**Hospital reception guide robot**

**Who and why**
- Public hospitals lose staff time to directions. They want a wheeled robot in a friendly nurse's figure that greets visitors, answers by voice and touch screen, points with its arms and leads the way.
- Hospitals buy by tender and keep robots for years, so their own technicians must be able to repair them.

**Use**
- 80 robots a year.
- Leads at up to 1 m/s; stops from 0.7 m/s within 0.3 m on a mopped floor.
- Runs 8 hours on a charge at a mean draw of 70 W, on 24 V.
- Level indoor floors, with door sills up to 5 mm.
- Wiped daily with damp disinfectant cloths.

**Size and load**
- Turns on the spot, arms down, inside a 650 mm circle.
- Up to 1,750 mm tall and 60 kg.
- Stays up under a 50 N push from any side, 1.2 m above the floor.
- Screen of at least 12 inches, its middle 1,000 to 1,300 mm up, for standing and seated visitors.
- Arms rise to level and carry nothing.

**Fits**
- Our charging dock: 24 V, 5 A, two contacts 63 mm apart and 160 mm above the floor, with an infrared beacon midway. Full within 8 hours.

**Safety**
- ISO 13482. A failed processor must not keep it driving.

**Service**
- Battery changed with hand tools, the figure left standing.

**Cost and making**
- Tender price under €15,000.
- Tooling for all outside covers: €30,000 at most.
- The maker builds special machines in small batches. It has no moulding presses, and fitters assemble by hand.

# The design

**A tall figure on a small base**

The push sets the base. I plan on 50 kg, or 490 N, and keep the battery and motors low so that the mass centre stays under 500 mm. To turn on the spot, the robot gets two driven wheels on a line through its middle, 380 mm apart, with casters around them.

Four casters at the corners of a full 650 mm base would sit at a radius of about 274 mm. That gives a lever of 274 × cos 45° − 15 mm of swivel trail = 179 mm. Six casters on a 568 mm base give almost as much. The nearest edge of their polygon lies 186 mm from the middle, or 171 mm with the wheels swung inward. I take the six, because the smaller base leaves more corridor for the person walking beside it.

Rigid drive wheels would hang free whenever a caster climbed a sill. Each hub motor therefore sits in a milled aluminium arm, pivoted 125 mm ahead of the axle. A spring 80 mm from the pivot presses it down: 18 N/mm × 8.5 mm = 153 N, which is 98 N at the wheel. With the weight of motor and arm, each tyre bears about 132 N. The wheel can drop 10 mm and rise 14 mm.

Grip and stability now compete. The tyres take 264 N, which leaves 226 N on the casters. A push at 1.2 m begins to lift the far casters at 226 × 0.171 / 1.2 = 32 N. The robot then leans about 3° until the springs reach their stops, which costs some 29 mm of lever, and it goes over at 490 × 0.142 / 1.2 = 58 N. More preload would help on sills and make the lean worse, so I stop here. Both arms held level move the mass centre 2 × 1.5 × 270 / 50 = 16 mm forward, which leaves 490 × 0.126 / 1.2 = 51 N and starts the lean at (226 × 0.171 − 490 × 0.016) / 1.2 = 26 N. The casters must therefore move out 30 mm, on a base of 628 mm: some 25 mm more lever, or 62 N with the arms level, for a little less corridor. In front the cover may grow only at its foot, or its top edge hides the nearest floor from the cameras. The drop sensors must move out past the casters too, and the dock's contacts be set anew to stay 63 mm apart. These shapes I have still to work out.

Each motor gives 5 N m, or 61 N at the tyre, and 139 rpm on a 165 mm wheel is 1.2 m/s. Braking at 1.2 m/s² needs 60 N and, with the arms' pivots ahead of the axles, lightens the tyres from 264 N to about 221 N. That takes a friction of 0.27, which I expect from a mopped floor.

**One mast, so that the scanner can see**

The laser scanner looks out through a 28 mm gap between base cover and skirt. Four corner legs would stand in its view. One square steel tube, 38.1 × 2 mm, stands behind it with two slim posts. At 80 N, well above the push in the brief, the tube's lowest bolt holes see about 26 MPa, or some 70 MPa at their edges, where S235 yields at 235 MPa, and the shoulders move about 2 mm. The tube is welded to a foot with four M8 screws, on a deck that four posts carry above the chassis plate. Both plates are 4.76 mm steel. The battery lies between the wheels, under the deck.

**Arms that point past the screen**

The 13.3 inch screen sits with its middle at 1,149 mm and leans back 28°. An arm swinging about a level axis would strike its edge. I let the shoulder axes droop 15° outward, so a raised upper arm also points about 15° outward.

I allow 1.5 kg for an arm, centred 270 mm from the shoulder: 4.0 N m when level. A servo rated 3.2 N m cannot hold that on its own horn, and its horn leaves no way through for wires. So the servo drives a hollow shaft through 30 and 60 teeth, which gives 6 N m after losses. The servo gives way at 8 N m. That is 267 N on 9.5 mm of module 1 tooth, about 80 MPa in C45 steel.

The shaft's 12 mm bore takes the wires, and its 20 mm seats run in two 6904 bearings. The head's pan uses the same cartridge with a smaller servo, rated 3 N m at the joint, so three joints share one set of turned parts. Elbows and nod need less: 0.6 kg at 150 mm is 0.9 N m, and 1.5 kg of head 80 mm above its axis, tilted 15°, is 0.3 N m. Servos of 2 N m in bent steel forks do both.

Two corners of the combined arm range would touch the belt or the screen. The controller holds the elbow to 30° while the shoulder is behind −10°, and to 80° while it is between 20° and 45°.

**Covers without moulds**

An injection mould for one skirt half could take the whole €30,000. The large covers are therefore ABS, vacuum formed over simple formers and trimmed with a router. This asks for halves that pull straight off, so skirt, hips and chest split front from back. The hips are alike fore and aft, and one former makes both halves; only the front one is drilled for a stop button.

The face, arm shells, hands and other small covers have lips, bosses and sunk screws that a former can't give. At 80 robots they are printed in PA12 and painted. Frame parts are laser-cut and bent; blocks, posts and shafts are milled or turned from bar. Motors, servos, bearings, computers, sensors and screws are bought.

**Stopping without the processor**

A contactor feeds the wheels. Its coil runs through two stop buttons and two relays in series. A visitor whom the robot faces can't reach the button on its back, so the second sits on the front of the hips, 790 mm up, where the screen doesn't hide it and a seated visitor reaches it. One relay drops when comparators see the safety edge pressed or a floor missing. The other drops unless the processor keeps pulsing it. Scanner and floor cameras limit the speed to what can stop within the clear floor ahead.

The soft edge stands only 7 mm proud of the base cover. From 0.1 m/s the robot would stop in 0.1² / 2.4 plus 0.04 s of delay, about 8 mm after the edge switches. The foam gives about 5 mm of this before the base cover touches, and a shin should meet only foam. Near anything, and in reverse, the controller therefore holds the robot to 0.06 m/s: 0.06² / 2.4 plus the delay is 4 mm. It costs time in doorways, where sills must be tested at that speed.

**Building and opening it**

Chassis, wheels and battery come first, then deck and mast, then the skirt floor with its boards. The front stop button goes into its half of the hips on the bench, where its nut can be reached. The hips are then bonded and lowered over the mast. A button 40 mm deep would strike the bracket that carries them, so I take one of 34 mm, which passes it by about 5 mm. Changing it later is slow: a technician must take down the figure above the hips and lift them off the mast to reach the nut. The shoulder beam, neck bridge and joints follow, and each axis can be tested before the shells close.

Cables rise behind the mast, run up its sides, and enter arms and head through the hollow shafts, with slack at the moving joints. A hatch in the back opens onto the power board. To change the battery, a technician takes off the back skirt (six screws), unplugs and takes off the back base cover, removes one strap, and slides the unplugged pack out to the rear.

**Against the brief**

The model that follows still lacks the wider base; no robot is released without it.

- Turning circle: met, about 580 mm, set by the screen's lower corners, or 628 mm on the wider base.
- Height: met, 1,550 mm. Mass: met on the 50 kg estimate; to be weighed.
- Push of 50 N: missed until the base is wider. I calculate 58 N with the mass centred but only 51 N with both arms level, too thin a margin on an estimated mass (62 N on the wider base, to be tested), and it leans visibly from about 32 N, or 26 N with the arms level. It is no walking aid.
- Speed: met, 1.2 m/s. Stop from 0.7 m/s: 0.23 m with the delay; to be tested on a mopped floor.
- Sills of 5 mm: forward to be tested; I expect 6 mm on a wet floor. In reverse missed: about 3 mm dry and under 2 mm wet. It must take sills forward, and the dock must stand on flat floor; I ask the buyer whether that is enough.
- Eight hours: 70 W × 8 h = 560 Wh from a 720 Wh battery; met if the mean draw holds, to be tested.
- Dock: met, contacts 63 mm apart at 160 mm with the receiver between. Charging: 30 Ah at 5 A is 6 hours plus the taper if the robot is switched off meanwhile; to be tested. Missed if it stays on: 70 W takes 2.9 A, and 30 / 2.1 is 14 hours. The power board must therefore cut most loads at the dock, which I have yet to design.
- Screen: met, 13.3 inches at 1,149 mm.
- Arms: met with the elbow slightly bent, which brings the hand up to shoulder height; the upper arm itself stops about 4° short of level. They carry nothing.
- Failed processor: to be tested; without its pulses the second relay should drop and cut the wheels' supply.
- ISO 13482: to be assessed, above all the thin safety edge. There is a stop button on the front and one on the back.
- Wiping: to be tested. Most outside covers are painted, but the hatch has vents and the shell joints have no seals, so damp cloths only.
- Battery change: met, with hand tools and the figure standing.
- Repair by the hospital's technicians: not shown. Most covers and units are screwed on, but the front stop button needs an access opening in the hips, or a type that changes from outside; neither is in the model yet.
- Price and tooling: not costed; both sums must be done before release. Formed and printed covers, the shared hip former and the shared cartridge serve them.

design.py (build123d, millimetres) builds the pieces and their assembly, and ends with product, the parts list, where each made piece names the folder of its shop programs. Its other words: bodies: what moves as one, the first standing still; joins: how the copies of a body hold; joints: a tree, each at 0 in the pose drawn; stops: copies that meet at the end of a range; couples: gears, screws, belts and cables; rolls: how it runs on the floor; springs: their two ends; cables: drawn only; order: each copy with the way it comes from, and how far; show: about six seconds of the product at work; along: threaded on before the wire is fixed; yearly: how many are made in a year; spec: the ratings, loads, sizes and flows of such a product; drives: what moves each axis; tools: tool points with their payload; tolerances: datums, sizes and fits that matter, by piece. Part 1 of 5:

FILE: design.py
"""Hospital reception guide robot: wheeled base, column, shells, two arms and a head.

z is up, the robot faces -y, and its left hand is at +x. Shells and frame are drawn where they stand.
"""

import functools
import math
from bisect import bisect
from itertools import accumulate

from build123d import *


SUB, CUT = Mode.SUBTRACT, Mode.INTERSECT
UPRIGHT = (Align.CENTER, Align.CENTER, Align.MIN)
HANGING = (Align.CENTER, Align.CENTER, Align.MAX)
LEFT, RIGHT = SIDES = (1, -1)
FRONT, BACK = (-1, 1)
UP, DOWN, AHEAD, BEHIND = (0, 0, 1), (0, 0, -1), (0, -1, 0), (0, 1, 0)


def centred(*rows):
    """Rows (z, half width, front, back, fullness) of a body on the centre line."""
    return tuple((z, -w, w, y0, y1, n) for z, w, y0, y1, n in rows)


def circular(*rows):
    """Rows (z, radius) of a round body."""
    return centred(*((z, r, -r, r, 2) for z, r in rows))


def paired(*spots):
    """Each spot, then its mirror image across the centre line."""
    return [(s * x, y) for x, y in spots for s in SIDES]


def corners(dx, dy, x=0, y=0):
    """Four spots in a rectangle."""
    return [(x + i * dx / 2, y + j * dy / 2) for j in (-1, 1) for i in (1, -1)]


def polar(radius, angle):
    return radius * math.cos(math.radians(angle)), radius * math.sin(math.radians(angle))


def tan(angle):
    return math.tan(math.radians(angle))


# Stock and holes
THIN, MEDIUM, SHEET, PLATE, THICK, HEAVY = 1.9, 2.66, 3.04, 4.76, 6.35, 9.53
BEND_R = {THIN: 2, MEDIUM: 3, SHEET: 4, PLATE: 6}
S355_BEND_R = {SHEET: 6, PLATE: 9}  # the stronger steel takes wider bends
CLEAR = {3: 3.4, 4: 4.5, 5: 5.5, 6: 6.6, 8: 9}
PITCH = {3: 0.5, 4: 0.7, 5: 0.8, 6: 1, 8: 1.25}
WALL, FORMED_WALL = 2.5, 3  # sintered shells and the formed chest; the larger vacuum-formed shells
SEAM, BOND, TAPE = 0.4, 0.1, 0.4  # gap between shells; glue line; acrylic foam tape, which takes up a formed skin's unevenness
BEZEL_TAPER, EDGE_LEAN = 1.5, 3  # degrees; a half shell's edges and windows lean, so that it closes onto its neighbours
CROWNING = 10  # a half shell is widest this far beyond its seam
INSERT_D, INSERT_L, PILOT_HOLE = 4, 6, 2.3  # heat-set insert M3; thread-forming screw 2.9
CLINCH_HOLE = {3: 4.2, 4: 5.4, 5: 6.4}  # self-clinching nuts and standoffs

# Base covers and bumper rim
BASE_R, BASE_TOP, BASE_TAPER, BASE_EDGE_R = 277, 208, 10.5, 14
HOLLOW_Y, HOLLOW_R, HOLLOW_BLEND = -243, 520, 70  # the scooped front
RIM_LOW, RIM_PROUD, RIM_DRAFT, RIM_EDGE_R, RIM_GAP = 27, 7, 3, 4.5, 1.2
RIM_OPENING_R, RIM_OPENING_Y = 234, -196
RIM_SCREWS = paired(*(polar(245, angle) for angle in (18, 76, -20)), (90, -211))
EDGE_T, EDGE_LEAD_ANGLE, EDGE_LEAD_Z, EDGE_LEAD_HOLE, EDGE_WAY_R = 18, 217, 46, 6, 221  # the rim's soft face is a safety edge
ARCH, ARCH_TOP, SWIVEL_ROOM = (70, 12), 52, 45  # where a caster swings through the rim's wall and the back of the edge
COVER_SEAM_Y, COVER_TONGUE_W, COVER_TONGUE_LOW, COVER_TONGUE_TOP = 85, 36, 85, 186  # the covers slide off to the front and the back
SONAR_Z, SONAR_PITCH, SONAR_ANGLES = 103, 34, range(0, 360, 45)
SONAR_D, SONAR_DEPTH, GROMMET_D, GROMMET_FLANGE = 16, 19, 20, 24
PORT_Z, SWITCH_ANGLE, SOCKET_ANGLE, DOCK_ANGLES = 160, 145, 215, (173, 187)
PANEL_HOLE, SOCKET_HOLE = 22.5, 16.5  # 22 mm panel switches, GX16 socket
DOCK_HEAD_D, DOCK_HEAD_H, DOCK_FLATS, DOCK_SHOULDER_D, DOCK_SHOULDER_L, DOCK_STUD = 25, 4, 22, 10, 4.7, 22
DOCK_CUSHION, TERMINAL_L, DOCK_STACK = 2, 19, (1.6, 5.2, 0.8, 1.5)  # the stack, from the shoulder on: washer, nut, ring terminal, conical spring washer

# Chassis
CHASSIS_Z, CHASSIS_R, CHASSIS_FRONT, CHASSIS_W = 65, 262, -228, 516  # the front cover slides on over its width
CHASSIS_TOP = CHASSIS_Z + PLATE
TRACK, WHEEL_D, WHEEL_W, AXLE_D, AXLE_FLAT = 380, 165, 46, 16, 6.5
AXLE_Z = WHEEL_D / 2
CASTER_R, CASTER_ANGLE, CASTER_FRONT = 233, 32.5, -199  # as far out as they can swivel inside the rim and past the drive wheels
CASTERS = [(0, CASTER_FRONT), *paired(polar(CASTER_R, -CASTER_ANGLE), polar(CASTER_R, CASTER_ANGLE)), (0, CASTER_R)]
CASTER_PLATE, CASTER_HOLES, CASTER_WHEEL_D, CASTER_TRAIL = 50, 38, 50, 15
ARM_X, ARM_W, ARM_H, ARM_END = 141, 31, 28, 26
ARM_LOW = AXLE_Z - AXLE_FLAT + 0.4  # the clamp bears on the axle's flat, clear of the arm
PIVOT_Y, PIVOT_Z, PIVOT_D, BUSH_D, BUSH_CHAMFER = -125, ARM_LOW + ARM_H / 2, 10, 12, 0.3
CLAMP_PITCH, CLAMP_L, CLAMP_THREAD = 32, 50, 18
SADDLE_Y, SADDLE_LOW, SADDLE_TOP, SADDLE_HOLE, SADDLE_R = -80, 83.6, 98, 11.5, 7  # the arm's waist, on which the spring stands
BRACKET_GAP, BRACKET_L, BRACKET_PITCH = ARM_W + 2.9, 44, 28
SPRING_Y, SPRING_D, SPRING_WIRE, SPRING_COILS, SPRING_FREE, SPRING_FITTED = -45, 26, 3.2, 5, 51.5, 43  # 18 N/mm: a wheel bears 132 N, and 7.4 N less for each mm that it drops
SWING = (-4.6, 6.4)  # degrees: the wheel drops 10, for the foot of a 1:12 ramp, and rises 14, for a door sill
BUMP_D, BUMP_H, BUMP_STUD, PRELOAD_WAY = 25, 35, 10, 22  # a rubber buffer under the deck ends the rise, whatever the preload
AXLE_WINDOW_X, AXLE_WINDOW_L, AXLE_WINDOW_R, AXLE_EDGING_X = 92, CLAMP_L + 20, 10, 120  # the wheel's leads sink into it with the axle
CAP_FLANGE_D, CAP_FLANGE_H, CAP_SPIGOT_D, CAP_SPIGOT_L, CAP_BORE = 28, 2.5, 18.5, 26, 8.5
BATTERY, BATTERY_Y, TRAY_SIDE, STRAP_W, STRAP_FOOT, STRAP_LIP = (160, 230, 70), 65, 25, 60, 22, 40
PAD_FREE, PAD_H = 6, 4.5  # foam over the battery, free and squeezed
STRAP_Y = BATTERY[1] / 2 + 0.5  # from the battery's middle
STRAP_SCREWS = corners(40, 2 * (STRAP_Y + 13), 0, BATTERY_Y)
DRIVER, DRIVER_AT = (130, 95, 31), (0, -124)
CONTACTOR, CONTACTOR_AT, FUSE_BLOCK, FUSE_BLOCK_AT, SWITCHGEAR_PITCH = (44, 40, 52), (116, -176), (46, 70, 36), (121, 158), 58
BOARD_T, BOARD_R, BOARD_INSET, BOARD_LIFT = 1.6, 3, 4.5, 8
POST_D, POST_THREAD, DECK_POST_L = 15.875, 15, 85
DECK_Z = CHASSIS_TOP + DECK_POST_L
DECK_TOP = DECK_Z + PLATE
DECK_HALF, DECK_FRONT, DECK_BACK = 163, -180, 182
DECK_POSTS, COVER_POSTS, SKIRT_POSTS = paired((110, -90), (110, 100)), paired((70, -165), (95, 170)), paired((150, COVER_SEAM_Y))
COVER_POST_L = BASE_TOP - FORMED_WALL - DECK_TOP
CABLE_SLOT, CABLE_SLOT_Y, DECK_SLOT_AT, EDGING = (100, 28), COVER_SEAM_Y, (100, 5), 1.5

# Laser scanner, which hangs head down into the gap under the hem
SCANNER_Y, SCANNER_D, SCANNER_H = -105, 76, 44
SCANNER_HOLES, SCANNER_PLATE, SCANNER_PITCH, SCANNER_LIFT = corners(40, 40), 86, 72, 14

# Floor sensors: depth cameras that look out under the hem, 60 degrees wide and 12 to 48 down, at the floor 140 to 1080 ahead of the rim
SENSOR_R, SENSOR_AIMS = 184, (0, 38, -38)  # place of the lens, and its aim from the front toward the left
SENSOR, SENSOR_PITCH, SENSOR_Z, SENSOR_DIP, SENSOR_FOOT, SENSOR_WINDOW = (24, 14, 12), 34, 245, 30, 17, (48, 45)

# Drop sensors: one between each two casters, looking straight down through chassis and rim
DROP_R, DROP_ANGLES, DROP_WINDOW = 250, (205, 280, 323, 37, 80, 155), 10

# Column, ring brackets and skirt floor
COLUMN, COLUMN_WALL, COLUMN_R, FOOT, FOOT_PITCH, GUSSET = 38.1, 2, 3, 130, 100, (42, 34)
COLUMN_LOW = DECK_TOP + THICK
COLUMN_HOLE, TIE_HEIGHTS = 6.2, (440, 600, 740)  # close holes for the M6 through bolts; cable ties
COLUMN_HEAD, COLUMN_HEAD_SCREWS, COLUMN_DOWELS, COLUMN_DOWEL_L = (76, 72), corners(58, 56), ((0, -28), (0, 28)), 12  # floor, hips and waist pass over it
FLOOR_Z, FLOOR_R, HEM_FOAM, DRIVER_WAY = 238, 229, 9.5, 20  # a foam strip round the floor steadies the hem
SKIRT_POST_D, SKIRT_POST_L, POST_NECK_D, POST_NECK_W = 22.225, FLOOR_Z - DECK_TOP, 16, 4
FLOOR_TOP = FLOOR_Z + THIN
RING_W, RING_REACH, RING_DROP, RING_BOLTS, RING_Y = 76, 40, 82, (20, 70), 46
RING_TAPPED, RING_PLAIN = corners(52, 2 * RING_Y), corners(24, 2 * RING_Y)
HIP_SEAT, WAIST_TOP, BEAM_TOP = 845, 1030, 1088
RING_SEATS = ((FLOOR_TOP, 1), (HIP_SEAT, -1), (WAIST_TOP - WALL, -1))  # height, way of the leg
COLUMN_TOP = BEAM_TOP - PLATE - HEAVY
COMPUTER, COMPUTER_AT = (120, 110, 42), (-124, -28)
ROUTER, ROUTER_AT = (90, 60, 25), (130, 38)
FAN, FAN_H, FAN_PITCH, FAN_AT = 60, 25, 50, (-113, 121)
CONTROL_BOARD, CONTROL_AT = (140, 84), (122, -42)
POWER_BOARD, POWER_AT = (160, 96), (0, 152)

# Where the plugs stand on the boards
POWER_PLUGS = {"socket": (-62, -39), "dock": (-47, -39), "battery": (-26, -39), "switch": (-9, -39), "right brake": (4, -39), "left brake": (14, -39), "contactor": (29, -39), "drive": (52, -39),
               "left arm": (72, -22), "neck": (72, 0), "right arm": (72, 22), "controller": (50, 41), "amplifier": (22, 41), "stop": (6, 41), "release": (-9, 41),
               "screen": (-23, 40), "front stop": (-36, 22), "router": (-36, 41), "fan": (-48, 41), "computer": (-73, 14), "earth": (-75, 28)}
DROPS = [f"drop {k}" for k, _ in enumerate(DROP_ANGLES, 1)]
CONTROL_PLUGS = {**{name: (24 + 14 * (k % 3), -35 + 19 * (k // 3)) for k, name in enumerate(DROPS)},
                 **{name: (12 * k - 54, 35) for k, name in enumerate((270, 315, 0, 45, 90, 225, "edge", 180, "dock", 135))},
                 "knee": (-54, -35), "computer": (-42, -35), "wheels": (-29, -35), "power": (-3, -35)}
EYE_PLUGS = ((0, -8), (0, 8))

# Skirt, hips, belt and waist: rows of heights and radii or half widths
HEM_Z, HIP_TOP, WAIST_LOW = 236, 885, 912
FLARE = ((216, 251), (236, 241), (290, 212), (358, 178), (426, 144), (494, 115), (563, 96), (610, 92))
SKIRT = circular(*FLARE, (660, 92))
HIP = circular(*FLARE[4:]) + centred((655, 97, -95, 95, 2), (700, 106, -96, 96, 2), (768, 119, -98, 98, 2.05), (836, 128, -100, 100, 2.1), (900, 131, -102, 102, 2.1))
BELT = centred((822, 131, -103, 103, 2.25), (880, 135, -106, 106, 2.25), (897, 132, -104, 104, 2.25), (915, 126, -98, 97, 2.25), (932, 120, -90, 88, 2.25), (962, 110, -88, 86, 2.25))
WAIST = centred((900, 108.5, -85.5, 83.5, 2.05), (1060, 105.5, -82.5, 80.5, 2.05))
# Edges as seen from the front, from the centre line outward: (x, z, corner radius)
KNEE_UPPER = ((0, 530, 35), (76, 622, 30), (260, 622, 0))
KNEE_LOWER = ((0, 498, 30), (77, 616, 30), (260, 616, 0))
BELT_UPPER = ((45, 934, 5), (69, 952, 5), (200, 952, 0))
BELT_LOWER = ((50, 838, 5), (200, 912, 0))
CHEST_UPPER = ((47, 975, 5), (200, 1105, 0))
CHEST_LOWER = ((49, 970, 5), (200, 1072, 0))
KNEE_SONAR_Z, KNEE_SONAR_Y, KNEE_PROUD = 537, -106, 0.8
FRONT_STOP_Z, STOP_DEPTH = 790, 34  # in sight below the screen, and in reach from a seat; short enough to pass the ring bracket as the hips come down
TONGUE, TONGUE_T, RIB_T, RIB_DEPTH = 16, 2, 8, 14
SKIRT_LAP, SKIRT_WEB, SKIRT_SCREW_Y, SKIRT_SCREW_HEIGHTS, HANGER_SCREWS, HANGER_T = (-14, 24), 3, 14, (270, 420, 556), paired((75, 576)), 4
LUG_LIP, BAND_PLAY, BAND_LEDGE_X, BAND_LEDGE_T = 2, 0.5, 94, 3
BELT_SLOT, BELT_SLOT_Z = (80, 7), 897
BELT_SCREWS, BELT_HOLE, READER_SCREWS, READER_Y = paired((110, 894)), 4, paired((52, BELT_SLOT_Z)), -82
HATCH, HATCH_Z, HATCH_R, HATCH_LEDGE = (150, 150), 352, 14, 16
HATCH_SCREWS = ((162, 292), (198, 292), (155, 412), (205, 412))  # angle, height

# Chest
CHEST = centred((955, 113, -91, 89, 2.3), (1016, 117, -100, 90, 2.3), (1040, 121, -104, 91, 2.3), (1090, 135, -112, 93, 2.4), (1135, 148, -116, 94, 2.5), (1180, 159, -109, 92, 2.5),
                (1215, 162, -94, 84, 2.5), (1234, 156, -78, 72, 2.4), (1246, 128, -64, 60, 2.3), (1254, 86, -53, 51, 2.1), (1260, 48, -44, 44, 2), (1267, 35, -34, 34, 2), (1276, 27, -27, 27, 2))
SHOULDER_X, SHOULDER_Z, DROOP, SHOULDER_R = 163, 1177, 15, 45
PEDESTAL, PEDESTAL_Z, CHEST_WINDOW = (118, 114), 1131, 102  # behind the screen
TRIM, TRIM_X, TRIM_T = (56, 52), 128, 6  # the pads on top of the shoulders
CHEST_FRONT_SCREWS, CHEST_BACK_SCREWS = paired((92, 1108), (92, 1186)), paired((38, 1110), (38, 1188))
CHEST_STANDOFF_L, DIMPLE_D, DIMPLE_FLARE, SHOULDER_EDGE_R = {FRONT: 15, BACK: 25}, 10, 56, 5
STOP_Z, RELEASE_Z, PANEL_SEAL = 1160, 1114, 0.25  # emergency stop and brake release, each on its own thin gasket
SPEAKERS, SPEAKER_D, SPEAKER_PITCH = paired((72, 1146)), 46, 42
SOUND_HOLES, SOUND_HOLE_D = paired(*((x, z) for x in (70, 79, 88) for z in range(1133, 1161, 9))), 5
AMPLIFIER, AMPLIFIER_Y = (40, 26, 12), -46

# Shoulder beam and neck bridge
CHEEK_BACK, CHEEK_R = 36, 45
NECK_SEAT, BRIDGE_FRONT, BRIDGE_BACK, BRIDGE_HALF, BRIDGE_FOOT = 1215, -72, 59, 48, 25
WING_HALF, WING_LOW, WING_TOP = 100, 1101, 1194
BRIDGE_SCREWS = paired((30, BRIDGE_FRONT - 16), (30, BRIDGE_BACK + 16))
SCREEN_WEB_X, SCREEN_FOOT_SCREWS, SCREEN_CABLE_Z, SCREEN_CABLE_D = 26, paired((9, 1114), (9, 1172)), 1137, 24
BEAM_WAYS, BEAM_DOWEL_HOLE = corners(106, 58), 5.2

# Screen: origin in the middle of the glass, x across, y up the slope, z out of the glass
SCREEN_Y, SCREEN_Z, SCREEN_LEAN = -188, 1149, 28
SCREEN, SCREEN_DEPTH, SCREEN_R, SCREEN_WALL = (333, 220), 38, 8, 3.4
GLASS_T, LEDGE = 2, 5
HUMP_FOOT, HUMP_TOP, HUMP_H = 78, 54, 25
CAMERA_X, CAMERA_D, LAMP_X, LAMP_SLOT, CAMERA_Y = 26, 10, -31, (36, 9), 120
VESA = corners(75, 75)  # VESA 75, M4
TABLET, TABLET_X, TABLET_HOLES, TABLET_LIFT, HEAT_PAD = (72, 100), 98, corners(62, 92), 8, (40, 40, 6)
TABLET_SOCKETS = {"power": (-37, 9, 11), "sound": (-26, 7, 6), "network": (-11, 16, 13.5), "lower usb": (7, 14, 15.6), "upper usb": (24, 14, 15.6), "eyes": (38, 7, 6)}  # y, width, height
BACKPLATE, PANEL_SCREWS, PANEL_STANDOFF_L = (296, 156), corners(280, 90, 0, -25), 25  # a driver passes beside the chest to all four
SCREEN_VENT, SCREEN_VENT_PITCH, SCREEN_VENTS = (26, 4), (32, 172), 8

# Joint cartridge of both shoulders and the neck: z along the axis from its seat, x toward the servo
BEARING_BORE, BEARING_D, BEARING_W, BEARING_Z = 20, 37, 9, (-2, 22)  # bearing 6904, a sliding fit: outer rings between lip and circlip, inner rings under the shaft nut
HOUSING_D, HOUSING_LOW, HOUSING_TOP, HOUSING_FLANGE_D, HOUSING_FLANGE_H, HOUSING_LIP_D = 45, -4.5, 35, 62, 6, 33
HOUSING_SCREWS = [polar(27, a) for a in range(45, 360, 90)]
SHAFT_COLLAR_Z = BEARING_Z[1] + BEARING_W
GROOVE_D, GROOVE_W = 39, 1.6  # circlip DIN 472 37 x 1.5
SHAFT_BORE, SHAFT_LOW, SHAFT_FLATS, SHAFT_COLLAR_D, SHAFT_PLAY = 12, -35, 17, 24, 0.03
HUB_D, HUB_LOW, HUB_TOP, PILOT_D, PILOT_H = 40, 38, 44, 16, 1.8
HUB_SCREWS = [polar(15, a) for a in range(45, 360, 90)]
SLEEVE_BORE, OUTER_SPACER_D, SOCKET_DEPTH = BEARING_BORE + 0.1, BEARING_D - 0.1, 3
SPACER_L, SLEEVE_D, THRUST_L, STOP_PLATE_D = BEARING_Z[1] - BEARING_Z[0] - BEARING_W, 25, 4, 40
MODULE, WHEEL_TEETH, PINION_TEETH, GEAR_W, PINION_W, BACKLASH = 1, 60, 30, 12, 10.5, 0.15
GEAR_CENTRES = MODULE * (WHEEL_TEETH + PINION_TEETH) / 2  # held by the housing's pilot, two dowels, the servo's collar and the pinion's pin
STOP_PLATE_TOP = BEARING_Z[0] - THRUST_L
GEAR_Z = STOP_PLATE_TOP - PLATE - GEAR_W
SHAFT_THREAD_TOP = GEAR_Z + 2
FINGER_W, FINGER_R, FINGER_ANGLE, BUFFER_R, BUFFER_D, OVERRUN = 10, 39, 215, 36, 11.5, 4
SHOULDER_PILLARS, NECK_PILLARS = ((30, -29), (30, 29), (85, -29), (85, 29)), ((30, -30), (57, -28), (20, 40))
SHOULDER_DOWELS, NECK_DOWELS = ((57, -29), (57, 29)), ((43.5, -29), (24.5, 29.5))
PILLAR_L, DOWEL_D, DOWEL_L, PINION_PIN_L, PIN_PRESS = 20, 5, 28, 14, 0.02
SERVO_FACE = -PLATE - PILLAR_L - SHEET

# Bus servos: z along the output from the case's face, x along the case
HORN_D, HORN_H, HORN_BORE, HORN_BORE_DEPTH, COLLAR_D, COLLAR_H = 20, 4, 8, 3, 22, 2
IDLER_FLOAT = 0.6  # the idler disc slides on its bush: pushed home, it leaves the fork this much room
HORN_SCREWS = [polar(7.5, a) for a in range(45, 360, 90)]
SERVO_W, SERVO_T, SERVO_L = 32, 36, 44
SERVO_FACE_HOLES, SERVO_EDGE_HOLES = corners(9, 22, 35.5), corners(9, 16, 35.5)
ELBOW_SERVO_L, ELBOW_EDGE_HOLES = 56, corners(9, 16, 47.5)
BIG_SERVO, BIG_SERVO_NOSE, BIG_SERVO_HOLES = (78, 43, 56), 20, corners(64, 34, 18)
FORK_GAP, FORK_DROP, FORK_W, FORK_R = SERVO_T + 2 * HORN_H, 26, 30, 13

# Ranges, degrees. Each holds by itself; the controller also keeps a bent forearm off the belt (elbow to 30 while the shoulder is behind -10)
# and off the screen (elbow to 80 while the shoulder is between 20 and 45). Guessed
SHOULDER_RANGE, ELBOW_RANGE, PAN_RANGE, NOD_RANGE = (-20, 90), (0, 90), (-45, 45), (-15, 15)

# Left arm: rows (z, inner x, outer x, front, back, fullness)
UPPER_ARM = ((976, 153, 220, -33, 33, 2.5), (1000, 151, 223, -35, 35, 2.5), (1050, 152, 229, -38, 38, 2.5), (1100, 153, 234, -41, 41, 2.5), (1145, 150, 236, -44, 44, 2.5),
             (1176, 146, 232, -45, 45, 2.5), (1193, 146, 224, -42, 42, 2.4), (1207, 149, 210, -34, 34, 2.3), (1215, 154, 197, -24, 24, 2.2), (1220, 162, 184, -12, 12, 2))
FOREARM = ((794, 138, 183, -21, 23, 2.2), (830, 138, 192, -24, 27, 2.3), (868, 140, 202, -25, 31, 2.4), (905, 143, 212, -23, 33, 2.8), (926, 145, 216, -22, 30, 3.3),
           (948, 147, 215, -22, 23, 3.5), (958, 149, 213, -19, 19, 3.5), (967, 152, 210, -13, 13, 3.5), (971, 156, 206, -7, 7, 3.5))  # a finger's gap stays under the cuff at every angle
CUFF_LOW, CUFF_EDGE = 984, ((140, 1030), (164, 1004), (186, 1000), (208, 1002), (235, 1020))
ELBOW_X, ELBOW_Z, WRIST_X, WRIST_Z, WRIST_D = 181, 948, 161, 794, 27
CROOK_LIP = ((-6, -19.6), (-16.5, -19.6), (-26, -36), (-24.2, -36), (-15.6, -21.2), (-6, -21.2))  # (y, z) from the elbow: it closes the crook and sheds a finger
HUB_BLOCK, BLOCK_PITCH, BLOCK_THREAD = (50, SERVO_W, 19), 38, 12
UPPER_SCREWS, CUFF_SCREW, BOSS_WAY = ((184, 1037), (184, 1116)), (ELBOW_X, 1016), 10
FORE_WEB_Y, FORE_HALF, FORE_SCREWS, HAND_SCREWS = 3, 20, ((176, 890), (167, 842)), ((WRIST_X, 808), (WRIST_X, 828))
PALM = ((716, 133, 153, -35, 35, 3), (735, 135, 160, -35, 35, 3), (760, 141, 168, -29, 29, 2.6), (776, 144, 174, -21, 21, 2.2), (786, 144, 177, -18, 18, 2), (793, 147, 175, -14.5, 14.5, 2))
FINGERS = ((-25.5, 70), (-8.5, 76), (8.5, 71), (25.5, 58))  # y, length
FINGER_ROOT, FINGER_CURL, KNUCKLE_R = (143, 720), (14, 18, 22), (8.2, 7.6, 6.9, 6.2)
THUMB = ((154, -16, 770), (144, -33, 745), (137, -41, 722), (131, -44, 702))
KNUCKLE_SEAM_Z, HAND_SEAM, WRIST_BEAD_D, WRIST_BEAD_H = 729, 0.8, 42, 14

# Neck and head
NOD_Z, NECK_R, NECKLINE_R, NECKLINE_Z = 1345, 29.5, 44, 1260
BOWL_R, BOWL_ANGLE, BOWL_GAP = 67.5, 77, 1.5  # inside the head the neck ends in a bowl about the nod axis
NECK_POST_L = NOD_Z - FORK_DROP - NECK_SEAT - HUB_TOP
HEAD = centred((1276, 26, -32, 30, 2), (1286, 42, -57, 47, 2), (1296, 53, -72, 60, 2), (1313, 69, -88, 76, 2), (1330, 82, -98, 88, 2), (1347, 91, -102, 96, 2),
               (1364, 98, -103, 102, 2.05), (1398, 103, -104, 107, 2.1), (1432, 101, -106, 107, 2.1), (1457, 96, -106, 103, 2.1), (1478, 88, -101, 96, 2.1))
HEAD_TOP, NECK_OPENING, NECK_OPENING_R = 1469, (70, 120), 25  # chin and nape stay 13 from the neck at full nod
NOSE = centred((1351, 4, -100, -84, 2), (1355, 9, -107, -77, 2), (1361, 10, -109, -75, 2), (1374, 8, -106.5, -77, 2), (1394, 5, -102, -82, 2))
EYE = ((18, 1394), (21, 1416), (29, 1431), (41, 1435), (55, 1425), (66, 1406), (69, 1388), (63, 1374), (45, 1369), (25, 1374))
PUPIL_X, PUPIL_Z, PUPIL = 42, 1395, (12.5, 22)
MOUTH_Z, MOUTH_W, MOUTH_SMILE, MOUTH_H = 1337, 32, 3, 4
EAR_Z, EAR_R, EAR_FACE_X, EAR_FACE_R, EAR_TIP_X, EAR_HOLE_R = 1406, 43, 108, 35, 115, 30
CAP_LOW, CROWN_R, CROWN_TOP = 1459, 64, 1550
CAP = centred((1400, 105, -124, 113, 2.1), (1452, 103, -122, 111, 2.1), (1480, 102, -121, 110, 2.1), (1500, 100, -120, 107, 2.1), (1512, 93, -118, 99, 2.1), (1521, 80, -115, 82, 2.1), (1530, 61, -111, 36, 2.1), (1537, 38, -104, -24, 2.1))
CAP_CAMERA_Z, CAP_CAMERA_D = 1477, 8
FRAME_Y, FRAME_TOP, HEAD_SCREWS, CAP_SCREWS = -SERVO_W / 2, 1518, paired((74, 1358), (78, 1442)), paired((45, 2))
REAR_STANDOFF_L, FRONT_STANDOFF_L = 18, 30
FACE_SEAT = FRAME_Y - MEDIUM - FRONT_STANDOFF_L
EYE_BOARD, EYE_BOARD_R, EYE_BOARD_X, EYE_BOARD_Z, EYE_BOARD_PITCH = (36, 96), 12, 40, 1402, 86
MIC_D, MIC_SCREWS, MIC_Z, MIC_HOLES = 70, ((0, -20), (0, 20)), 1540, [polar(29, a) for a in range(0, 360, 60)]
MIC_PORT, MIC_DUCT_D, MIC_SEAL_FREE, MIC_SEAL_H = 3, 8, 2, 1.4  # a duct and a foam ring seal each microphone to its own port


# Places

def frame(origin, z_dir=UP, x_dir=None):
    return Plane(origin, x_dir=x_dir, z_dir=z_dir).location


def facing(y, way):
    """The upright plane at y whose normal points to the front (-1) or the back (1)."""
    return Plane((0, y, 0), x_dir=(1, 0, 0), z_dir=(0, way, 0))


def on_plan(spots, z, way=UP):
    return [frame((x, y, z), way, (1, 0, 0)) for x, y in spots]


def on_front(spots, y, way):
    return [frame((x, y, z), (0, way, 0), (1, 0, 0)) for x, z in spots]


def on_face(place, spots, z=0, flipped=False):
    return [place * Pos(x, y, z) * Rot(180 * flipped, 0, 0) for x, y in spots]


def on_base(angle, z):
    """A place on the base cover's wall, z outward; the angle counts from the front toward the left."""
    reach = (BASE_R if angle else -HOLLOW_Y) - (z - CHASSIS_Z) * tan(BASE_TAPER)
    return Rot(0, 0, angle) * Pos(0, -reach, z) * Rot(90 - BASE_TAPER, 0, 0)


def sonar_seat(angle):
    return on_base(angle, SONAR_Z) * Pos(0, 0, 0 if angle else 0.85)


def on_skirt(angle, z):
    slope = (row_at(SKIRT, z - 1)[1] - row_at(SKIRT, z + 1)[1]) / 2
    return Rot(0, 0, angle) * Pos(0, -row_at(SKIRT, z)[1], z) * Rot(90 - math.degrees(math.atan(slope)), 0, 0)


def shoulder_axis(side):
    c, s = polar(1, DROOP)
    return Vector(side * c, 0, -s)


def shoulder(side, out=0):
    """On the shoulder's axis, so far outside the seam: z outward, x down."""
    axis = shoulder_axis(side)
    return frame(Vector(side * SHOULDER_X, 0, SHOULDER_Z) + axis * out, axis, (side * axis.Z, 0, -abs(axis.X)))


def elbow(side):
    """The elbow servo's face, which looks toward the body."""
    return frame((side * (ELBOW_X - SERVO_T / 2), 0, ELBOW_Z), (-side, 0, 0), UP)


def buffer_spots(middle, swing):
    half = (swing[1] - swing[0]) / 2 + OVERRUN + math.degrees(math.asin((FINGER_W + BUFFER_D) / 2 / BUFFER_R))
    return [polar(BUFFER_R, middle + way * half) for way in (-1, 1)]


def unit_screws(size, x=0, y=0):
    """The holes in the two flanges of a boxed unit."""
    return corners(size[0] + 12, size[1] - 14, x, y)


def switchgear_screws(x=0, y=0):
    return [(x + way * SWITCHGEAR_PITCH / 2, y) for way in SIDES]


def board_screws(size, x=0, y=0):
    return corners(size[0] - 2 * BOARD_INSET, size[1] - 2 * BOARD_INSET, x, y)


CARTRIDGES = [shoulder(LEFT, -CHEEK_BACK), shoulder(RIGHT, -CHEEK_BACK), frame((0, 0, NECK_SEAT), UP, AHEAD)]
SERVO_SEATS = [c * Pos(GEAR_CENTRES, 0, SERVO_FACE) * Rot(0, 0, turn) for c, turn in zip(CARTRIDGES, (0, 0, 90))]
SHOULDER_BUFFERS, NECK_BUFFERS = buffer_spots(180, SHOULDER_RANGE), buffer_spots(FINGER_ANGLE, PAN_RANGE)
NOD_SERVO = frame((SERVO_T / 2, 0, NOD_Z), (1, 0, 0), UP)
SCREEN_PLACE = Pos(0, SCREEN_Y, SCREEN_Z) * Rot(90 - SCREEN_LEAN, 0, 0)
CASTER_SEATS = [frame((x, y, 0), UP, (x, y, 0)) for x, y in CASTERS]
DOCK_RECEIVER = on_base(180, PORT_Z)
EDGE_LEAD = Rot(0, 0, EDGE_LEAD_ANGLE) * Pos(0, EDGE_T - BASE_R - RIM_PROUD + (EDGE_LEAD_Z - RIM_LOW) * tan(RIM_DRAFT), EDGE_LEAD_Z) * Rot(90, 0, 0)
EDGE_WAY = Rot(0, 0, EDGE_LEAD_ANGLE) * Pos(0, -EDGE_WAY_R, CHASSIS_TOP)
SENSOR_PLACES = [Rot(0, 0, aim) * Pos(0, -SENSOR_R, FLOOR_TOP) for aim in SENSOR_AIMS]
DROP_SEATS = [Rot(0, 0, angle) * Pos(0, -DROP_R, CHASSIS_TOP) for angle in DROP_ANGLES]
SENSOR_SEAT = Pos(0, 0, SENSOR_Z - FLOOR_TOP) * Rot(90 + SENSOR_DIP, 0, 0) * Pos(0, 0, -SENSOR[2])  # the sensor's back, seen from its place
LINER = FORMED_WALL + BOND  # where pieces bonded inside a formed shell begin


# Sculpted bodies, sheet sections and holes

def row_at(rows, z):
    """The row at any height, on curves that pass through the rows and never overshoot them."""
    k = min(max(bisect([r[0] for r in rows], z) - 1, 0), len(rows) - 2)
    h = rows[k + 1][0] - rows[k][0]
    t = min(max((z - rows[k][0]) / h, 0), 1)

    def slope(j, i):
        a, b = ((rows[m + 1][i] - rows[m][i]) / (rows[m + 1][0] - rows[m][0]) for m in (max(j - 1, 0), min(j, len(rows) - 2)))
        return 2 * a * b / (a + b) if a * b > 0 else 0

    return [(1 + 2 * t) * (1 - t) ** 2 * rows[k][i] + t * (1 - t) ** 2 * h * slope(k, i) + t * t * (3 - 2 * t) * rows[k + 1][i] + t * t * (t - 1) * h * slope(k + 1, i) for i in range(1, 6)]


def inset(rows, z, wall):
    """The row of the surface that lies a wall inside the skin (outside, if negative)."""
    ring = [(row_at(rows, z + rise), run) for run, rise in (polar(wall, a) for a in range(-90, 91, 3))]
    low, high = (max, min) if wall > 0 else (min, max)
    return low(r[0] + w for r, w in ring), high(r[1] - w for r, w in ring), low(r[2] + w for r, w in ring), high(r[3] - w for r, w in ring), row_at(rows, z)[4]


def section(z, x0, x1, y0, y1, n, start):
    """A level outline; fullness n is 2 for an ellipse and more for a squarer one."""
    ways = [polar(1, start + 15 * k) for k in range(24)]
    spots = [(c / (size := (abs(c) ** n + abs(s) ** n) ** (1 / n)), s / size) for c, s in ways]
    points = [Vector((x0 + x1 + u * (x1 - x0)) / 2, (y0 + y1 + v * (y1 - y0)) / 2, z) for u, v in spots]
    return Wire(Edge.make_spline(points, periodic=True, parameters=list(range(25))))


@functools.cache
def body(rows, wall=0, low=None, high=None, start=105):
    """A smooth solid lofted through the rows, at even steps along its outline."""
    low, high = low or rows[0][0], high or rows[-1][0]
    fine = [(z, *inset(rows, z, wall)[:4]) for z in (low + (high - low) * k / 200 for k in range(201))]
    run = [0, *accumulate(math.hypot(b[0] - a[0], max(abs(v - u) for u, v in zip(a[1:], b[1:]))) for a, b in zip(fine, fine[1:]))]
    count = min(max(round(run[-1] / 14), 6), 26)
    steps = [(min(bisect(run, s := run[-1] * k / count) - 1, 199), s) for k in range(count + 1)]
    heights = [low + (high - low) * (i + (s - run[i]) / (run[i + 1] - run[i])) / 200 for i, s in steps]
    return Solid.make_loft([section(z, *inset(rows, z, wall), start) for z in heights])


def half_body(rows, side, wall=0, crowning=CROWNING):
    """The body from which the front or back half is cut; a room ends just inside the skin's ends."""
    shifted = tuple((z, x0, x1, *((y0, 2 * crowning - y0) if side == FRONT else (-2 * crowning - y1, y1)), n) for z, x0, x1, y0, y1, n in rows)
    return body(shifted, wall, rows[0][0] + wall, rows[-1][0] - wall, -90 * side)


def parting(side, y=0):
    return facing(y + side * SEAM / 2, side)


def edge_region(line, way=1, lift=0):
    """All above (1) or below (-1) an edge, as seen from the front."""
    marks = [(-x, z + lift, r) for x, z, r in reversed(line) if x] + [(x, z + lift, r) for x, z, r in line]
    far = line[0][1] + way * 450
    with BuildSketch() as region:
        with BuildLine():
            Polyline(*[m[:2] for m in marks], (marks[-1][0], far), (marks[0][0], far), close=True)
        make_face()
        for x, z, r in marks:
            if r:
                fillet(region.vertices().sort_by_distance((x, z, 0))[0], r)
    return region.sketch


def beyond(line, way, lift=0, side=0):
    """The solid above or below an edge. With a side, it leans into that half."""
    ray = Vector(0, side or 1, -way * tan(EDGE_LEAN) * abs(side))
    face = (Plane.XZ * edge_region(line, way, lift)).face().moved(Location(-300 * ray))
    return Solid.extrude(face, 600 * ray)


def through(sketch, y0, y1):
    """A front view outline drawn out from y0 to y1."""
    return [Solid.extrude((Plane.XZ.offset(-y0) * face), (0, y1 - y0, 0)) for face in sketch.faces()]


def block(x0, x1, y0, y1, z0, z1):
    return Solid.make_box(abs(x1 - x0), abs(y1 - y0), abs(z1 - z0), Plane((min(x0, x1), min(y0, y1), min(z0, z1))))


def peg(place, d, length, draft=0, start=0):
    """A round bar along the place's z; with draft it widens as it goes."""
    plane = Plane(place * Pos(0, 0, start))
    return Solid.make_cone(d / 2, d / 2 + length * tan(draft), length, plane) if draft else Solid.make_cylinder(d / 2, length, plane)


def insert_boss(place, cored=10):
    """A boss that rises from its seat to the wall, with the hole for an M3 insert."""
    return peg(place, 7.6, 110, 0.6) - [peg(place, INSERT_D, INSERT_L + 2, start=-1), peg(place, 3.8, cored, -0.5)]


def pilot_boss(place, cored=24):
    """The same for a thread-forming screw."""
    return peg(place, 6, 60, 0.6) - peg(place, PILOT_HOLE + 0.05, cored + 1, -0.5, -1)


def screw_well(place, d, hole=None):
    """A boss that is sunk from outside: its body, and the well and hole that are cut from it."""
    well = 2 * d + 1.5
    return peg(place, well + 3.2, 130, 0.8), peg(place, well, 130, 0.8, WALL) + peg(place, hole or CLEAR[d], WALL + 1, start=-0.5)


def half_shell(forms, plane):
    """A shell: the skin less its room, notches and windows, cut off at the parting."""
    skin, room, windows, notches = forms
    with BuildPart() as shell:
        add(skin)
        for hollow in (room, *notches, *windows):
            add(hollow, mode=SUB)
        split(bisect_by=plane)
    return shell.part


def bent(points, t, radii=BEND_R):
    """The section of a bent sheet; the points run along one face, and the metal lies to their left."""
    path = [Vector(*p) for p in points]
    ways = [(b - a).normalized() for a, b in zip(path, path[1:])]
    lefts = [Vector(-w.Y, w.X) for w in ways]
    mitres = [lefts[0], *((a + b) / (1 + a.dot(b)) for a, b in zip(lefts, lefts[1:])), lefts[-1]]
    other = [p + m * t for p, m in zip(path, mitres)]
    with BuildSketch() as cut:
        with BuildLine():
            Polyline(*path, *reversed(other), close=True)
        make_face()
        for near, far, a, b in zip(path[1:], other[1:], ways, ways[1:]):
            outside, inside = (near, far) if a.cross(b).Z > 0 else (far, near)
            fillet(cut.vertices().sort_by_distance(outside)[0], radii[t] + t)
            fillet(cut.vertices().sort_by_distance(inside)[0], radii[t])
    return cut.sketch


def outline(*points, radius=0):
    with BuildSketch() as shape:
        with BuildLine():
            Polyline(*points, close=True)
        make_face()
        if radius:
            fillet(shape.vertices(), radius)
    return shape.sketch


def turned(*profile):
    """A solid of revolution about z from (diameter, z) points."""
    with BuildPart() as part:
        revolve(Plane.XZ * outline(*[(d / 2, z) for d, z in profile]), Axis.Z)
    return part.part


def drill(places, d, depth=None):
    """Holes in the piece that is being built."""
    with Locations(*places):
        Hole(d / 2, depth)


def ring(outer, inner, height, edge=0):
    with BuildPart() as part:
        Cylinder(outer / 2, height, align=UPRIGHT)
        Hole(inner / 2)
        if edge:
            chamfer(part.edges().filter_by(GeomType.CIRCLE), edge)
    return part.part


def mirrored(piece):
    with BuildPart() as part:
        add(piece)
        mirror(about=Plane.YZ, mode=Mode.REPLACE)
    return part.part


# Base

def base_plan(inward=0):
    with BuildSketch() as plan:
        Circle(BASE_R - inward)
        with Locations((0, HOLLOW_Y - HOLLOW_R)):
            Circle(HOLLOW_R + inward, mode=SUB)
        fillet(plan.vertices().filter_by(lambda v: v.Y < HOLLOW_Y / 2), HOLLOW_BLEND - inward)
    return plan.sketch


def base_form(wall=0, deeper=0):
    """The cover's outside or, with a wall, its inside, continued so much deeper."""
    with BuildPart() as form:
        plan = base_plan(wall / math.cos(math.radians(BASE_TAPER)) - deeper * tan(BASE_TAPER))
        extrude(Plane.XY.offset(CHASSIS_Z - deeper) * plan, BASE_TOP - CHASSIS_Z - wall + deeper, taper=BASE_TAPER)
        fillet(form.faces().sort_by(Axis.Z)[-1].edges(), BASE_EDGE_R - wall)
    return form.part


def cover_openings():
    """All of them are open toward the seam."""
    with BuildSketch() as openings:
        with Locations((0, -COLUMN / 2 - 3)):
            RectangleRounded(COLUMN + 6, CABLE_SLOT_Y + COLUMN / 2, 5, align=(Align.CENTER, Align.MIN))
        with Locations((0, CABLE_SLOT_Y)):
            SlotOverall(*CABLE_SLOT)
        with Locations(*SKIRT_POSTS):
            Circle(POST_NECK_D / 2 + 0.5)
    return openings.sketch


def cover_wall_holes():
    sonars = [(sonar_seat(a) * Pos(s * SONAR_PITCH / 2, 0, 0), GROMMET_D) for a in SONAR_ANGLES for s in SIDES]
    ports = [(SWITCH_ANGLE, PANEL_HOLE), (SOCKET_ANGLE, SOCKET_HOLE), *((a, DOCK_SHOULDER_D + 0.5) for a in DOCK_ANGLES)]
    return sonars + [(DOCK_RECEIVER, GROMMET_D)] + [(on_base(a, PORT_Z), d) for a, d in ports]


@functools.cache
def base_cover():
    with BuildPart() as cover:
        add(base_form())
        add(base_form(FORMED_WALL, 1), mode=SUB)
        split(bisect_by=Plane.XY.offset(CHASSIS_Z + RIM_GAP))
        extrude(Plane.XY.offset(BASE_TOP) * cover_openings(), -2 * FORMED_WALL, mode=SUB)
        drill(on_plan(COVER_POSTS, BASE_TOP), CLEAR[6], 2 * FORMED_WALL)
        add([peg(place, d, 14, start=-9) for place, d in cover_wall_holes()], mode=SUB)
    return cover.part


def cover_half(side):
    with BuildPart() as half:
        add(base_cover())
        split(bisect_by=parting(side, COVER_SEAM_Y))
    return half.part


def make_base_cover_front():
    return cover_half(FRONT)


def make_base_cover_back():
    return cover_half(BACK)


def make_cover_tongue():
    """Bonded inside the front cover, across the seam; the back cover slides over it. It is drawn on +x."""
    with BuildPart() as tongue:
        add(block(0, BASE_R, -COVER_TONGUE_W / 2, COVER_TONGUE_W / 2, COVER_TONGUE_LOW, COVER_TONGUE_TOP))
        add(base_form(LINER), mode=CUT)
        add(base_form(LINER + WALL), mode=SUB)
    return tongue.part


def rim_form(wall=0, deeper=0, skin=EDGE_T):
    """The rim under its safety edge; without a skin, the outside of that edge."""
    with BuildPart() as form:
        plan = base_plan(wall + skin - RIM_PROUD - deeper * tan(RIM_DRAFT))
        extrude(Plane.XY.offset(RIM_LOW - deeper) * plan, CHASSIS_Z - RIM_LOW - wall + deeper, taper=RIM_DRAFT)
        fillet(form.faces().sort_by(Axis.Z)[-1].edges(), RIM_EDGE_R + FORMED_WALL - wall)
    return form.part


def flatted_disc(radius, front):
    with BuildSketch() as disc:
        Circle(radius)
        with Locations((0, front)):
            Rectangle(2 * radius, radius, align=(Align.CENTER, Align.MAX), mode=SUB)
        fillet(disc.vertices().filter_by(lambda v: v.Y < front + 1), 30)
    return disc.sketch


def rim_opening():
    with BuildSketch() as opening:
        add(flatted_disc(RIM_OPENING_R, RIM_OPENING_Y))
        with Locations(*CASTER_SEATS):
            RectangleRounded(CASTER_PLATE + 4, CASTER_PLATE + 4, 7)
    return opening.sketch


def rim_arches():
    with BuildSketch() as arches:
        with Locations(*CASTER_SEATS), Locations((BASE_R + RIM_PROUD - EDGE_T - FORMED_WALL - CASTER_R, 0)):
            SlotOverall(*ARCH, rotation=90)
    return arches.sketch


def make_bumper_rim():
    with BuildPart() as rim:
        add(rim_form())
        add(rim_form(FORMED_WALL, 1), mode=SUB)
        extrude(rim_opening(), 2 * CHASSIS_Z, dir=UP, mode=SUB)
        extrude(rim_arches(), ARCH_TOP, dir=UP, mode=SUB)
        drill(DROP_SEATS, DROP_WINDOW, PLATE + 2 * FORMED_WALL)
        drill(on_plan(RIM_SCREWS, CHASSIS_Z), CLEAR[4], 2 * FORMED_WALL)
        drill([EDGE_LEAD], EDGE_LEAD_HOLE, 2 * FORMED_WALL)
    return rim.part


CASTER_SCREWS = [tuple(place.position)[:2] for seat in CASTER_SEATS for place in on_face(seat, corners(CASTER_HOLES, CASTER_HOLES))]
BRACKET_SCREWS = [(s * ARM_X, PIVOT_Y + way * BRACKET_PITCH / 2) for s in SIDES for way in SIDES]
SPRING_SPOTS, BUMP_SPOTS = paired((ARM_X, SPRING_Y)), paired((ARM_X, 0))
SENSOR_HOLES = paired((SENSOR_PITCH / 2, 0))
DROP_SCREWS = [place for seat in DROP_SEATS for place in on_face(seat, SENSOR_HOLES)]
DRIVER_SCREWS, SWITCHGEAR_SCREWS = unit_screws(DRIVER, *DRIVER_AT), switchgear_screws(*CONTACTOR_AT) + switchgear_screws(*FUSE_BLOCK_AT)


def axle_window(grow=0):
    """Under the left axle, from its leads out to the wheel."""
    with BuildSketch() as window:
        with Locations(((AXLE_WINDOW_X + TRACK / 2) / 2, 0)):
            RectangleRounded(TRACK / 2 - AXLE_WINDOW_X + 2 * grow, AXLE_WINDOW_L + 2 * grow, AXLE_WINDOW_R + grow)
    return window.sketch


def make_chassis_plate():
    with BuildPart() as plate:
        with BuildSketch(Plane.XY.offset(CHASSIS_Z)):
            add(flatted_disc(CHASSIS_R, CHASSIS_FRONT))
            Rectangle(CHASSIS_W, 3 * CHASSIS_R, mode=CUT)
            with Locations((0, BATTERY_Y)):  # the battery's tray covers this window
                RectangleRounded(BATTERY[0] - 90, BATTERY[1] - 50, 20, mode=SUB)
            with Locations(*paired((TRACK / 2, 0))):
                RectangleRounded(WHEEL_W + 10, WHEEL_D + 12, 6, mode=SUB)
            with PolarLocations(0, 2):
                add(axle_window(), mode=SUB)
        extrude(amount=PLATE)
        drill(CASTER_SCREWS + STRAP_SCREWS, 5)
        drill(RIM_SCREWS + DRIVER_SCREWS + SWITCHGEAR_SCREWS, 4)
        drill(BRACKET_SCREWS, CLEAR[5])
        drill(DECK_POSTS, CLEAR[6])
        drill(SPRING_SPOTS, CLEAR[8])
        drill([EDGE_WAY], GROMMET_D)
        drill(DROP_SEATS, DROP_WINDOW)
        drill(DROP_SCREWS, 3)
    return plate.part


def swing_arm_side():
    """The swing arm seen along its pivot, as (y, z)."""
    top, eye = ARM_LOW + ARM_H, SADDLE_Y - 20
    under = ((PIVOT_Y + 6, ARM_LOW), (SADDLE_Y, SADDLE_LOW), (-ARM_END - 7.5, SADDLE_LOW), (-ARM_END, ARM_LOW))
    over = ((4 - ARM_END, top), (-ARM_END - 3, SADDLE_TOP), (SADDLE_Y, SADDLE_TOP), (eye, top))
    with BuildSketch() as side:
        with BuildLine():
            Polyline((PIVOT_Y, ARM_LOW), *under, (ARM_END, ARM_LOW), (ARM_END, top), *over, (PIVOT_Y, top))
            ThreePointArc((PIVOT_Y, top), (PIVOT_Y - ARM_H / 2, PIVOT_Z), (PIVOT_Y, ARM_LOW))
        make_face()
        fillet(side.vertices().filter_by(lambda v: PIVOT_Y < v.X < 0), SADDLE_R)
        fillet(side.vertices().group_by(Axis.X)[-1], 2)
        with Locations((0, AXLE_Z - AXLE_D / 2)):
            SlotCenterToCenter(AXLE_D, AXLE_D, rotation=90, mode=SUB)
    return side.sketch


CLAMP_SCREWS = ((0, -CLAMP_PITCH / 2), (0, CLAMP_PITCH / 2))


def make_swing_arm():
    with BuildPart() as arm:
        extrude(Plane.YZ * swing_arm_side(), ARM_W / 2, both=True)
        with Locations(*[frame((s * ARM_W / 2, PIVOT_Y, PIVOT_Z), (s, 0, 0)) for s in SIDES]):
            CounterSinkHole(BUSH_D / 2, BUSH_D / 2 + BUSH_CHAMFER, ARM_W / 2 + 1, 90)
        drill(on_plan(CLAMP_SCREWS, ARM_LOW, DOWN), 6, CLAMP_THREAD)
        drill(CLAMP_SCREWS, 5, 2 * SADDLE_TOP)
        drill([(0, SPRING_Y, SADDLE_TOP)], SADDLE_HOLE)
    return arm.part


def make_axle_clamp():
    with BuildPart() as clamp:
        with BuildSketch():
            RectangleRounded(ARM_W, CLAMP_L, 4)
        extrude(amount=-HEAVY)
        drill(CLAMP_SCREWS, CLEAR[6])
    return clamp.part


def make_pivot_bracket():
    half, pin = BRACKET_GAP / 2 + SHEET, PIVOT_Z - CHASSIS_TOP
    with BuildPart() as bracket:
        extrude(Plane.XZ * bent([(-half, pin + 12), (-half, 0), (half, 0), (half, pin + 12)], SHEET), BRACKET_L / 2, both=True)
        fillet(bracket.edges().filter_by(Axis.X).group_by(Axis.Z)[-1], 10)
        drill([frame((0, 0, pin), (1, 0, 0))], PIVOT_D)
        drill([(0, way * BRACKET_PITCH / 2) for way in SIDES], CLINCH_HOLE[5])
    return bracket.part


def make_suspension_spring():
    return ring(SPRING_D, SPRING_D - 2 * SPRING_WIRE, SPRING_FITTED)


def make_spring_cap():
    """z = 0 on the spring's end; the spigot guides the spring."""
    with BuildPart() as cap:
        Cylinder(CAP_FLANGE_D / 2, CAP_FLANGE_H, align=UPRIGHT)
        Cylinder(CAP_SPIGOT_D / 2, CAP_SPIGOT_L, align=HANGING)
        chamfer(cap.edges().group_by(Axis.Z)[0], 0.5)
        Hole(CAP_BORE / 2)
    return cap.part

def make_battery_tray():
    """A channel in which the battery slides out to the back."""
    half, top = BATTERY[0] / 2 + 0.5 + THIN, CHASSIS_TOP + TRAY_SIDE
    with BuildPart() as tray:
        extrude(facing(BATTERY_Y, FRONT) * bent([(-half, top), (-half, CHASSIS_TOP), (half, CHASSIS_TOP), (half, top)], THIN), STRAP_Y + STRAP_FOOT, both=True)
        fillet(tray.edges().filter_by(Axis.X).group_by(Axis.Z)[-1], 12)
        drill(on_plan(STRAP_SCREWS, CHASSIS_TOP), CLEAR[5])
    return tray.part


def make_battery_strap():
    """The rear one, about the middle of the battery's underside; turned round, it is the front one."""
    top = BATTERY[2] + PAD_H
    with BuildPart() as strap:
        extrude(Plane.YZ * bent([(STRAP_Y - STRAP_LIP, top), (STRAP_Y, top), (STRAP_Y, 0), (STRAP_Y + STRAP_FOOT, 0)], THIN), STRAP_W / 2, both=True)
        fillet([e for end in (0, -1) for e in strap.edges().filter_by(Axis.Z).group_by(Axis.Y)[end]], 4)
        drill([(x, y - BATTERY_Y) for x, y in STRAP_SCREWS[2:]], CLEAR[5])
    return strap.part


def tapped_post(length, d=POST_D):
    with BuildPart() as post:
        Cylinder(d / 2, length, align=UPRIGHT)
        chamfer(post.edges().filter_by(GeomType.CIRCLE), 0.5)
        drill([(0, 0, 0), (0, 0, length)], 6, POST_THREAD)
        Hole(2.5)
    return post.part


def make_deck_post():
    return tapped_post(DECK_POST_L)


def make_cover_post():
    return tapped_post(COVER_POST_L)


def make_skirt_post():
    """From the deck to the skirt floor; the edges of both base covers lie in its groove."""
    with BuildPart() as post:
        add(tapped_post(SKIRT_POST_L, SKIRT_POST_D))
        with Locations((0, 0, COVER_POST_L)):
            add(ring(2 * SKIRT_POST_D, POST_NECK_D, POST_NECK_W), mode=SUB)
    return post.part


FOOT_SCREWS = corners(FOOT_PITCH, FOOT_PITCH)
SCANNER_SCREWS = [(x, y + SCANNER_Y) for x, y in SCANNER_HOLES]
SCANNER_POSTS = corners(SCANNER_PITCH, SCANNER_PITCH, 0, SCANNER_Y)


def make_deck():
    half = [(DECK_HALF - 60, DECK_FRONT), (DECK_HALF, DECK_FRONT + 80), (DECK_HALF, DECK_BACK - 80), (DECK_HALF - 60, DECK_BACK)]
    with BuildPart() as deck:
        with BuildSketch(Plane.XY.offset(DECK_Z)):
            add(outline(*half, *[(-x, y) for x, y in reversed(half)], radius=12))
            with Locations(DECK_SLOT_AT):
                SlotOverall(*CABLE_SLOT, rotation=90, mode=SUB)
        extrude(amount=PLATE)
        drill(on_plan(DECK_POSTS + COVER_POSTS + SKIRT_POSTS, DECK_Z), CLEAR[6])
        drill(on_plan(FOOT_SCREWS, DECK_Z), CLEAR[8])
        drill(on_plan(SPRING_SPOTS, DECK_Z), PRELOAD_WAY)
        drill(on_plan(BUMP_SPOTS, DECK_Z), 6)
    return deck.part


def make_scanner_plate():
    with BuildPart() as plate:
        with BuildSketch():
            RectangleRounded(SCANNER_PLATE, SCANNER_PLATE, 7)
        extrude(amount=THIN)
        drill(SCANNER_HOLES, CLEAR[3])
        drill(corners(SCANNER_PITCH, SCANNER_PITCH), CLEAR[4])
    return plate.part


SENSOR_HEEL = SENSOR_SEAT.position.Y + SENSOR_SEAT.position.Z * tan(SENSOR_DIP)
SENSOR_FOOT_HOLES = paired((8, SENSOR_HEEL + SENSOR_FOOT - 6))
SENSOR_FOOT_SCREWS = [place for seat in SENSOR_PLACES for place in on_face(seat, SENSOR_FOOT_HOLES)]


def make_sensor_bracket():
    """z = 0 on the skirt floor, under the sensor's lens."""
    tip = (SENSOR_SEAT * Pos(0, SENSOR[1] / 2, 0)).position
    with BuildPart() as bracket:
        extrude(Plane.YZ * bent([(tip.Y, tip.Z), (SENSOR_HEEL, 0), (SENSOR_HEEL + SENSOR_FOOT, 0)], MEDIUM), SENSOR_PITCH / 2 + 5, both=True)
        drill(on_face(SENSOR_SEAT, SENSOR_HOLES), 3, 2 * MEDIUM)
        drill(SENSOR_FOOT_HOLES, CLEAR[3])
    return bracket.part


def make_dock_contact():
    """z = 0 under the head. The shoulder passes through the cover and takes the nut's pull; a spanner on the flats holds the M6 stud."""
    with BuildPart() as contact:
        Cylinder(DOCK_HEAD_D / 2, DOCK_HEAD_H, align=UPRIGHT)
        chamfer(contact.edges().group_by(Axis.Z)[-1], 2)
        Box(2 * DOCK_HEAD_D, DOCK_FLATS, DOCK_HEAD_H, align=UPRIGHT, mode=CUT)
        Cylinder(DOCK_SHOULDER_D / 2, DOCK_SHOULDER_L, align=HANGING)
        Cylinder(3, DOCK_STUD, align=HANGING)
        chamfer(contact.edges().group_by(Axis.Z)[0], 0.8)
    return contact.part


# Column and frame

COLUMN_BOLTS = [seat + way * drop for seat, way in RING_SEATS for drop in RING_BOLTS]


def make_column():
    with BuildPart() as column:
        with BuildSketch(Plane.XY.offset(COLUMN_LOW)):
            RectangleRounded(COLUMN, COLUMN, COLUMN_R)
            RectangleRounded(COLUMN - 2 * COLUMN_WALL, COLUMN - 2 * COLUMN_WALL, COLUMN_R - COLUMN_WALL, mode=SUB)
        extrude(amount=COLUMN_TOP - COLUMN_LOW)
        drill(on_front([(0, z) for z in COLUMN_BOLTS], 0, FRONT), COLUMN_HOLE)
    return column.part


def make_column_foot():
    with BuildPart() as foot:
        with BuildSketch():
            RectangleRounded(FOOT, FOOT, 10)
        extrude(amount=THICK)
        drill(FOOT_SCREWS, CLEAR[8])
    return foot.part


def make_column_head():
    """Welded square on the column's end; the shoulder beam sits on it, set by two dowels."""
    with BuildPart() as head:
        with BuildSketch():
            RectangleRounded(*COLUMN_HEAD, 6)
        extrude(amount=HEAVY)
        drill(COLUMN_HEAD_SCREWS, 6)
        drill(COLUMN_DOWELS, DOWEL_D - PIN_PRESS)
    return head.part


def make_gusset():
    reach, height = GUSSET
    with BuildPart() as gusset:
        extrude(outline((7, 0), (reach, 0), (reach, 6), (6, height), (0, height), (0, 7)), PLATE / 2, dir=UP, both=True)
    return gusset.part


def make_ring_bracket():
    """z = 0 on its seat, and the leg hangs down the column's back. It is wider than the tube, so the bolts' squeeze goes into the side walls."""
    heel = COLUMN / 2
    with BuildPart() as bracket:
        extrude(Plane.YZ * bent([(heel + RING_REACH, 0), (heel, 0), (heel, -RING_DROP)], PLATE), RING_W / 2, both=True)
        side = [(heel + 3, -RING_DROP), (RING_W / 2, -RING_BOLTS[0]), (RING_W / 2, 0)]
        add(through(outline(*side, *[(-x, z) for x, z in reversed(side)]), 0, heel + RING_REACH), mode=CUT)
        fillet(bracket.edges().filter_by(Axis.Y).group_by(Axis.Z)[0], 6)
        fillet(bracket.edges().filter_by(Axis.Z).group_by(Axis.Y)[-1], 6)
        drill(RING_TAPPED[2:], 5)
        drill(RING_PLAIN[2:], CLEAR[4])
        drill(on_front([(0, -drop) for drop in RING_BOLTS], heel, FRONT), COLUMN_HOLE)
    return bracket.part


FAN_SCREWS = corners(FAN_PITCH, FAN_PITCH, *FAN_AT)
UNIT_SCREWS = unit_screws(COMPUTER, *COMPUTER_AT) + unit_screws(ROUTER, *ROUTER_AT)
BOARD_SCREWS = board_screws(CONTROL_BOARD, *CONTROL_AT) + board_screws(POWER_BOARD, *POWER_AT)
FLOOR_NUTS = {4: UNIT_SCREWS + FAN_SCREWS + RING_PLAIN + SCANNER_POSTS, 3: BOARD_SCREWS + [tuple(place.position)[:2] for place in SENSOR_FOOT_SCREWS]}
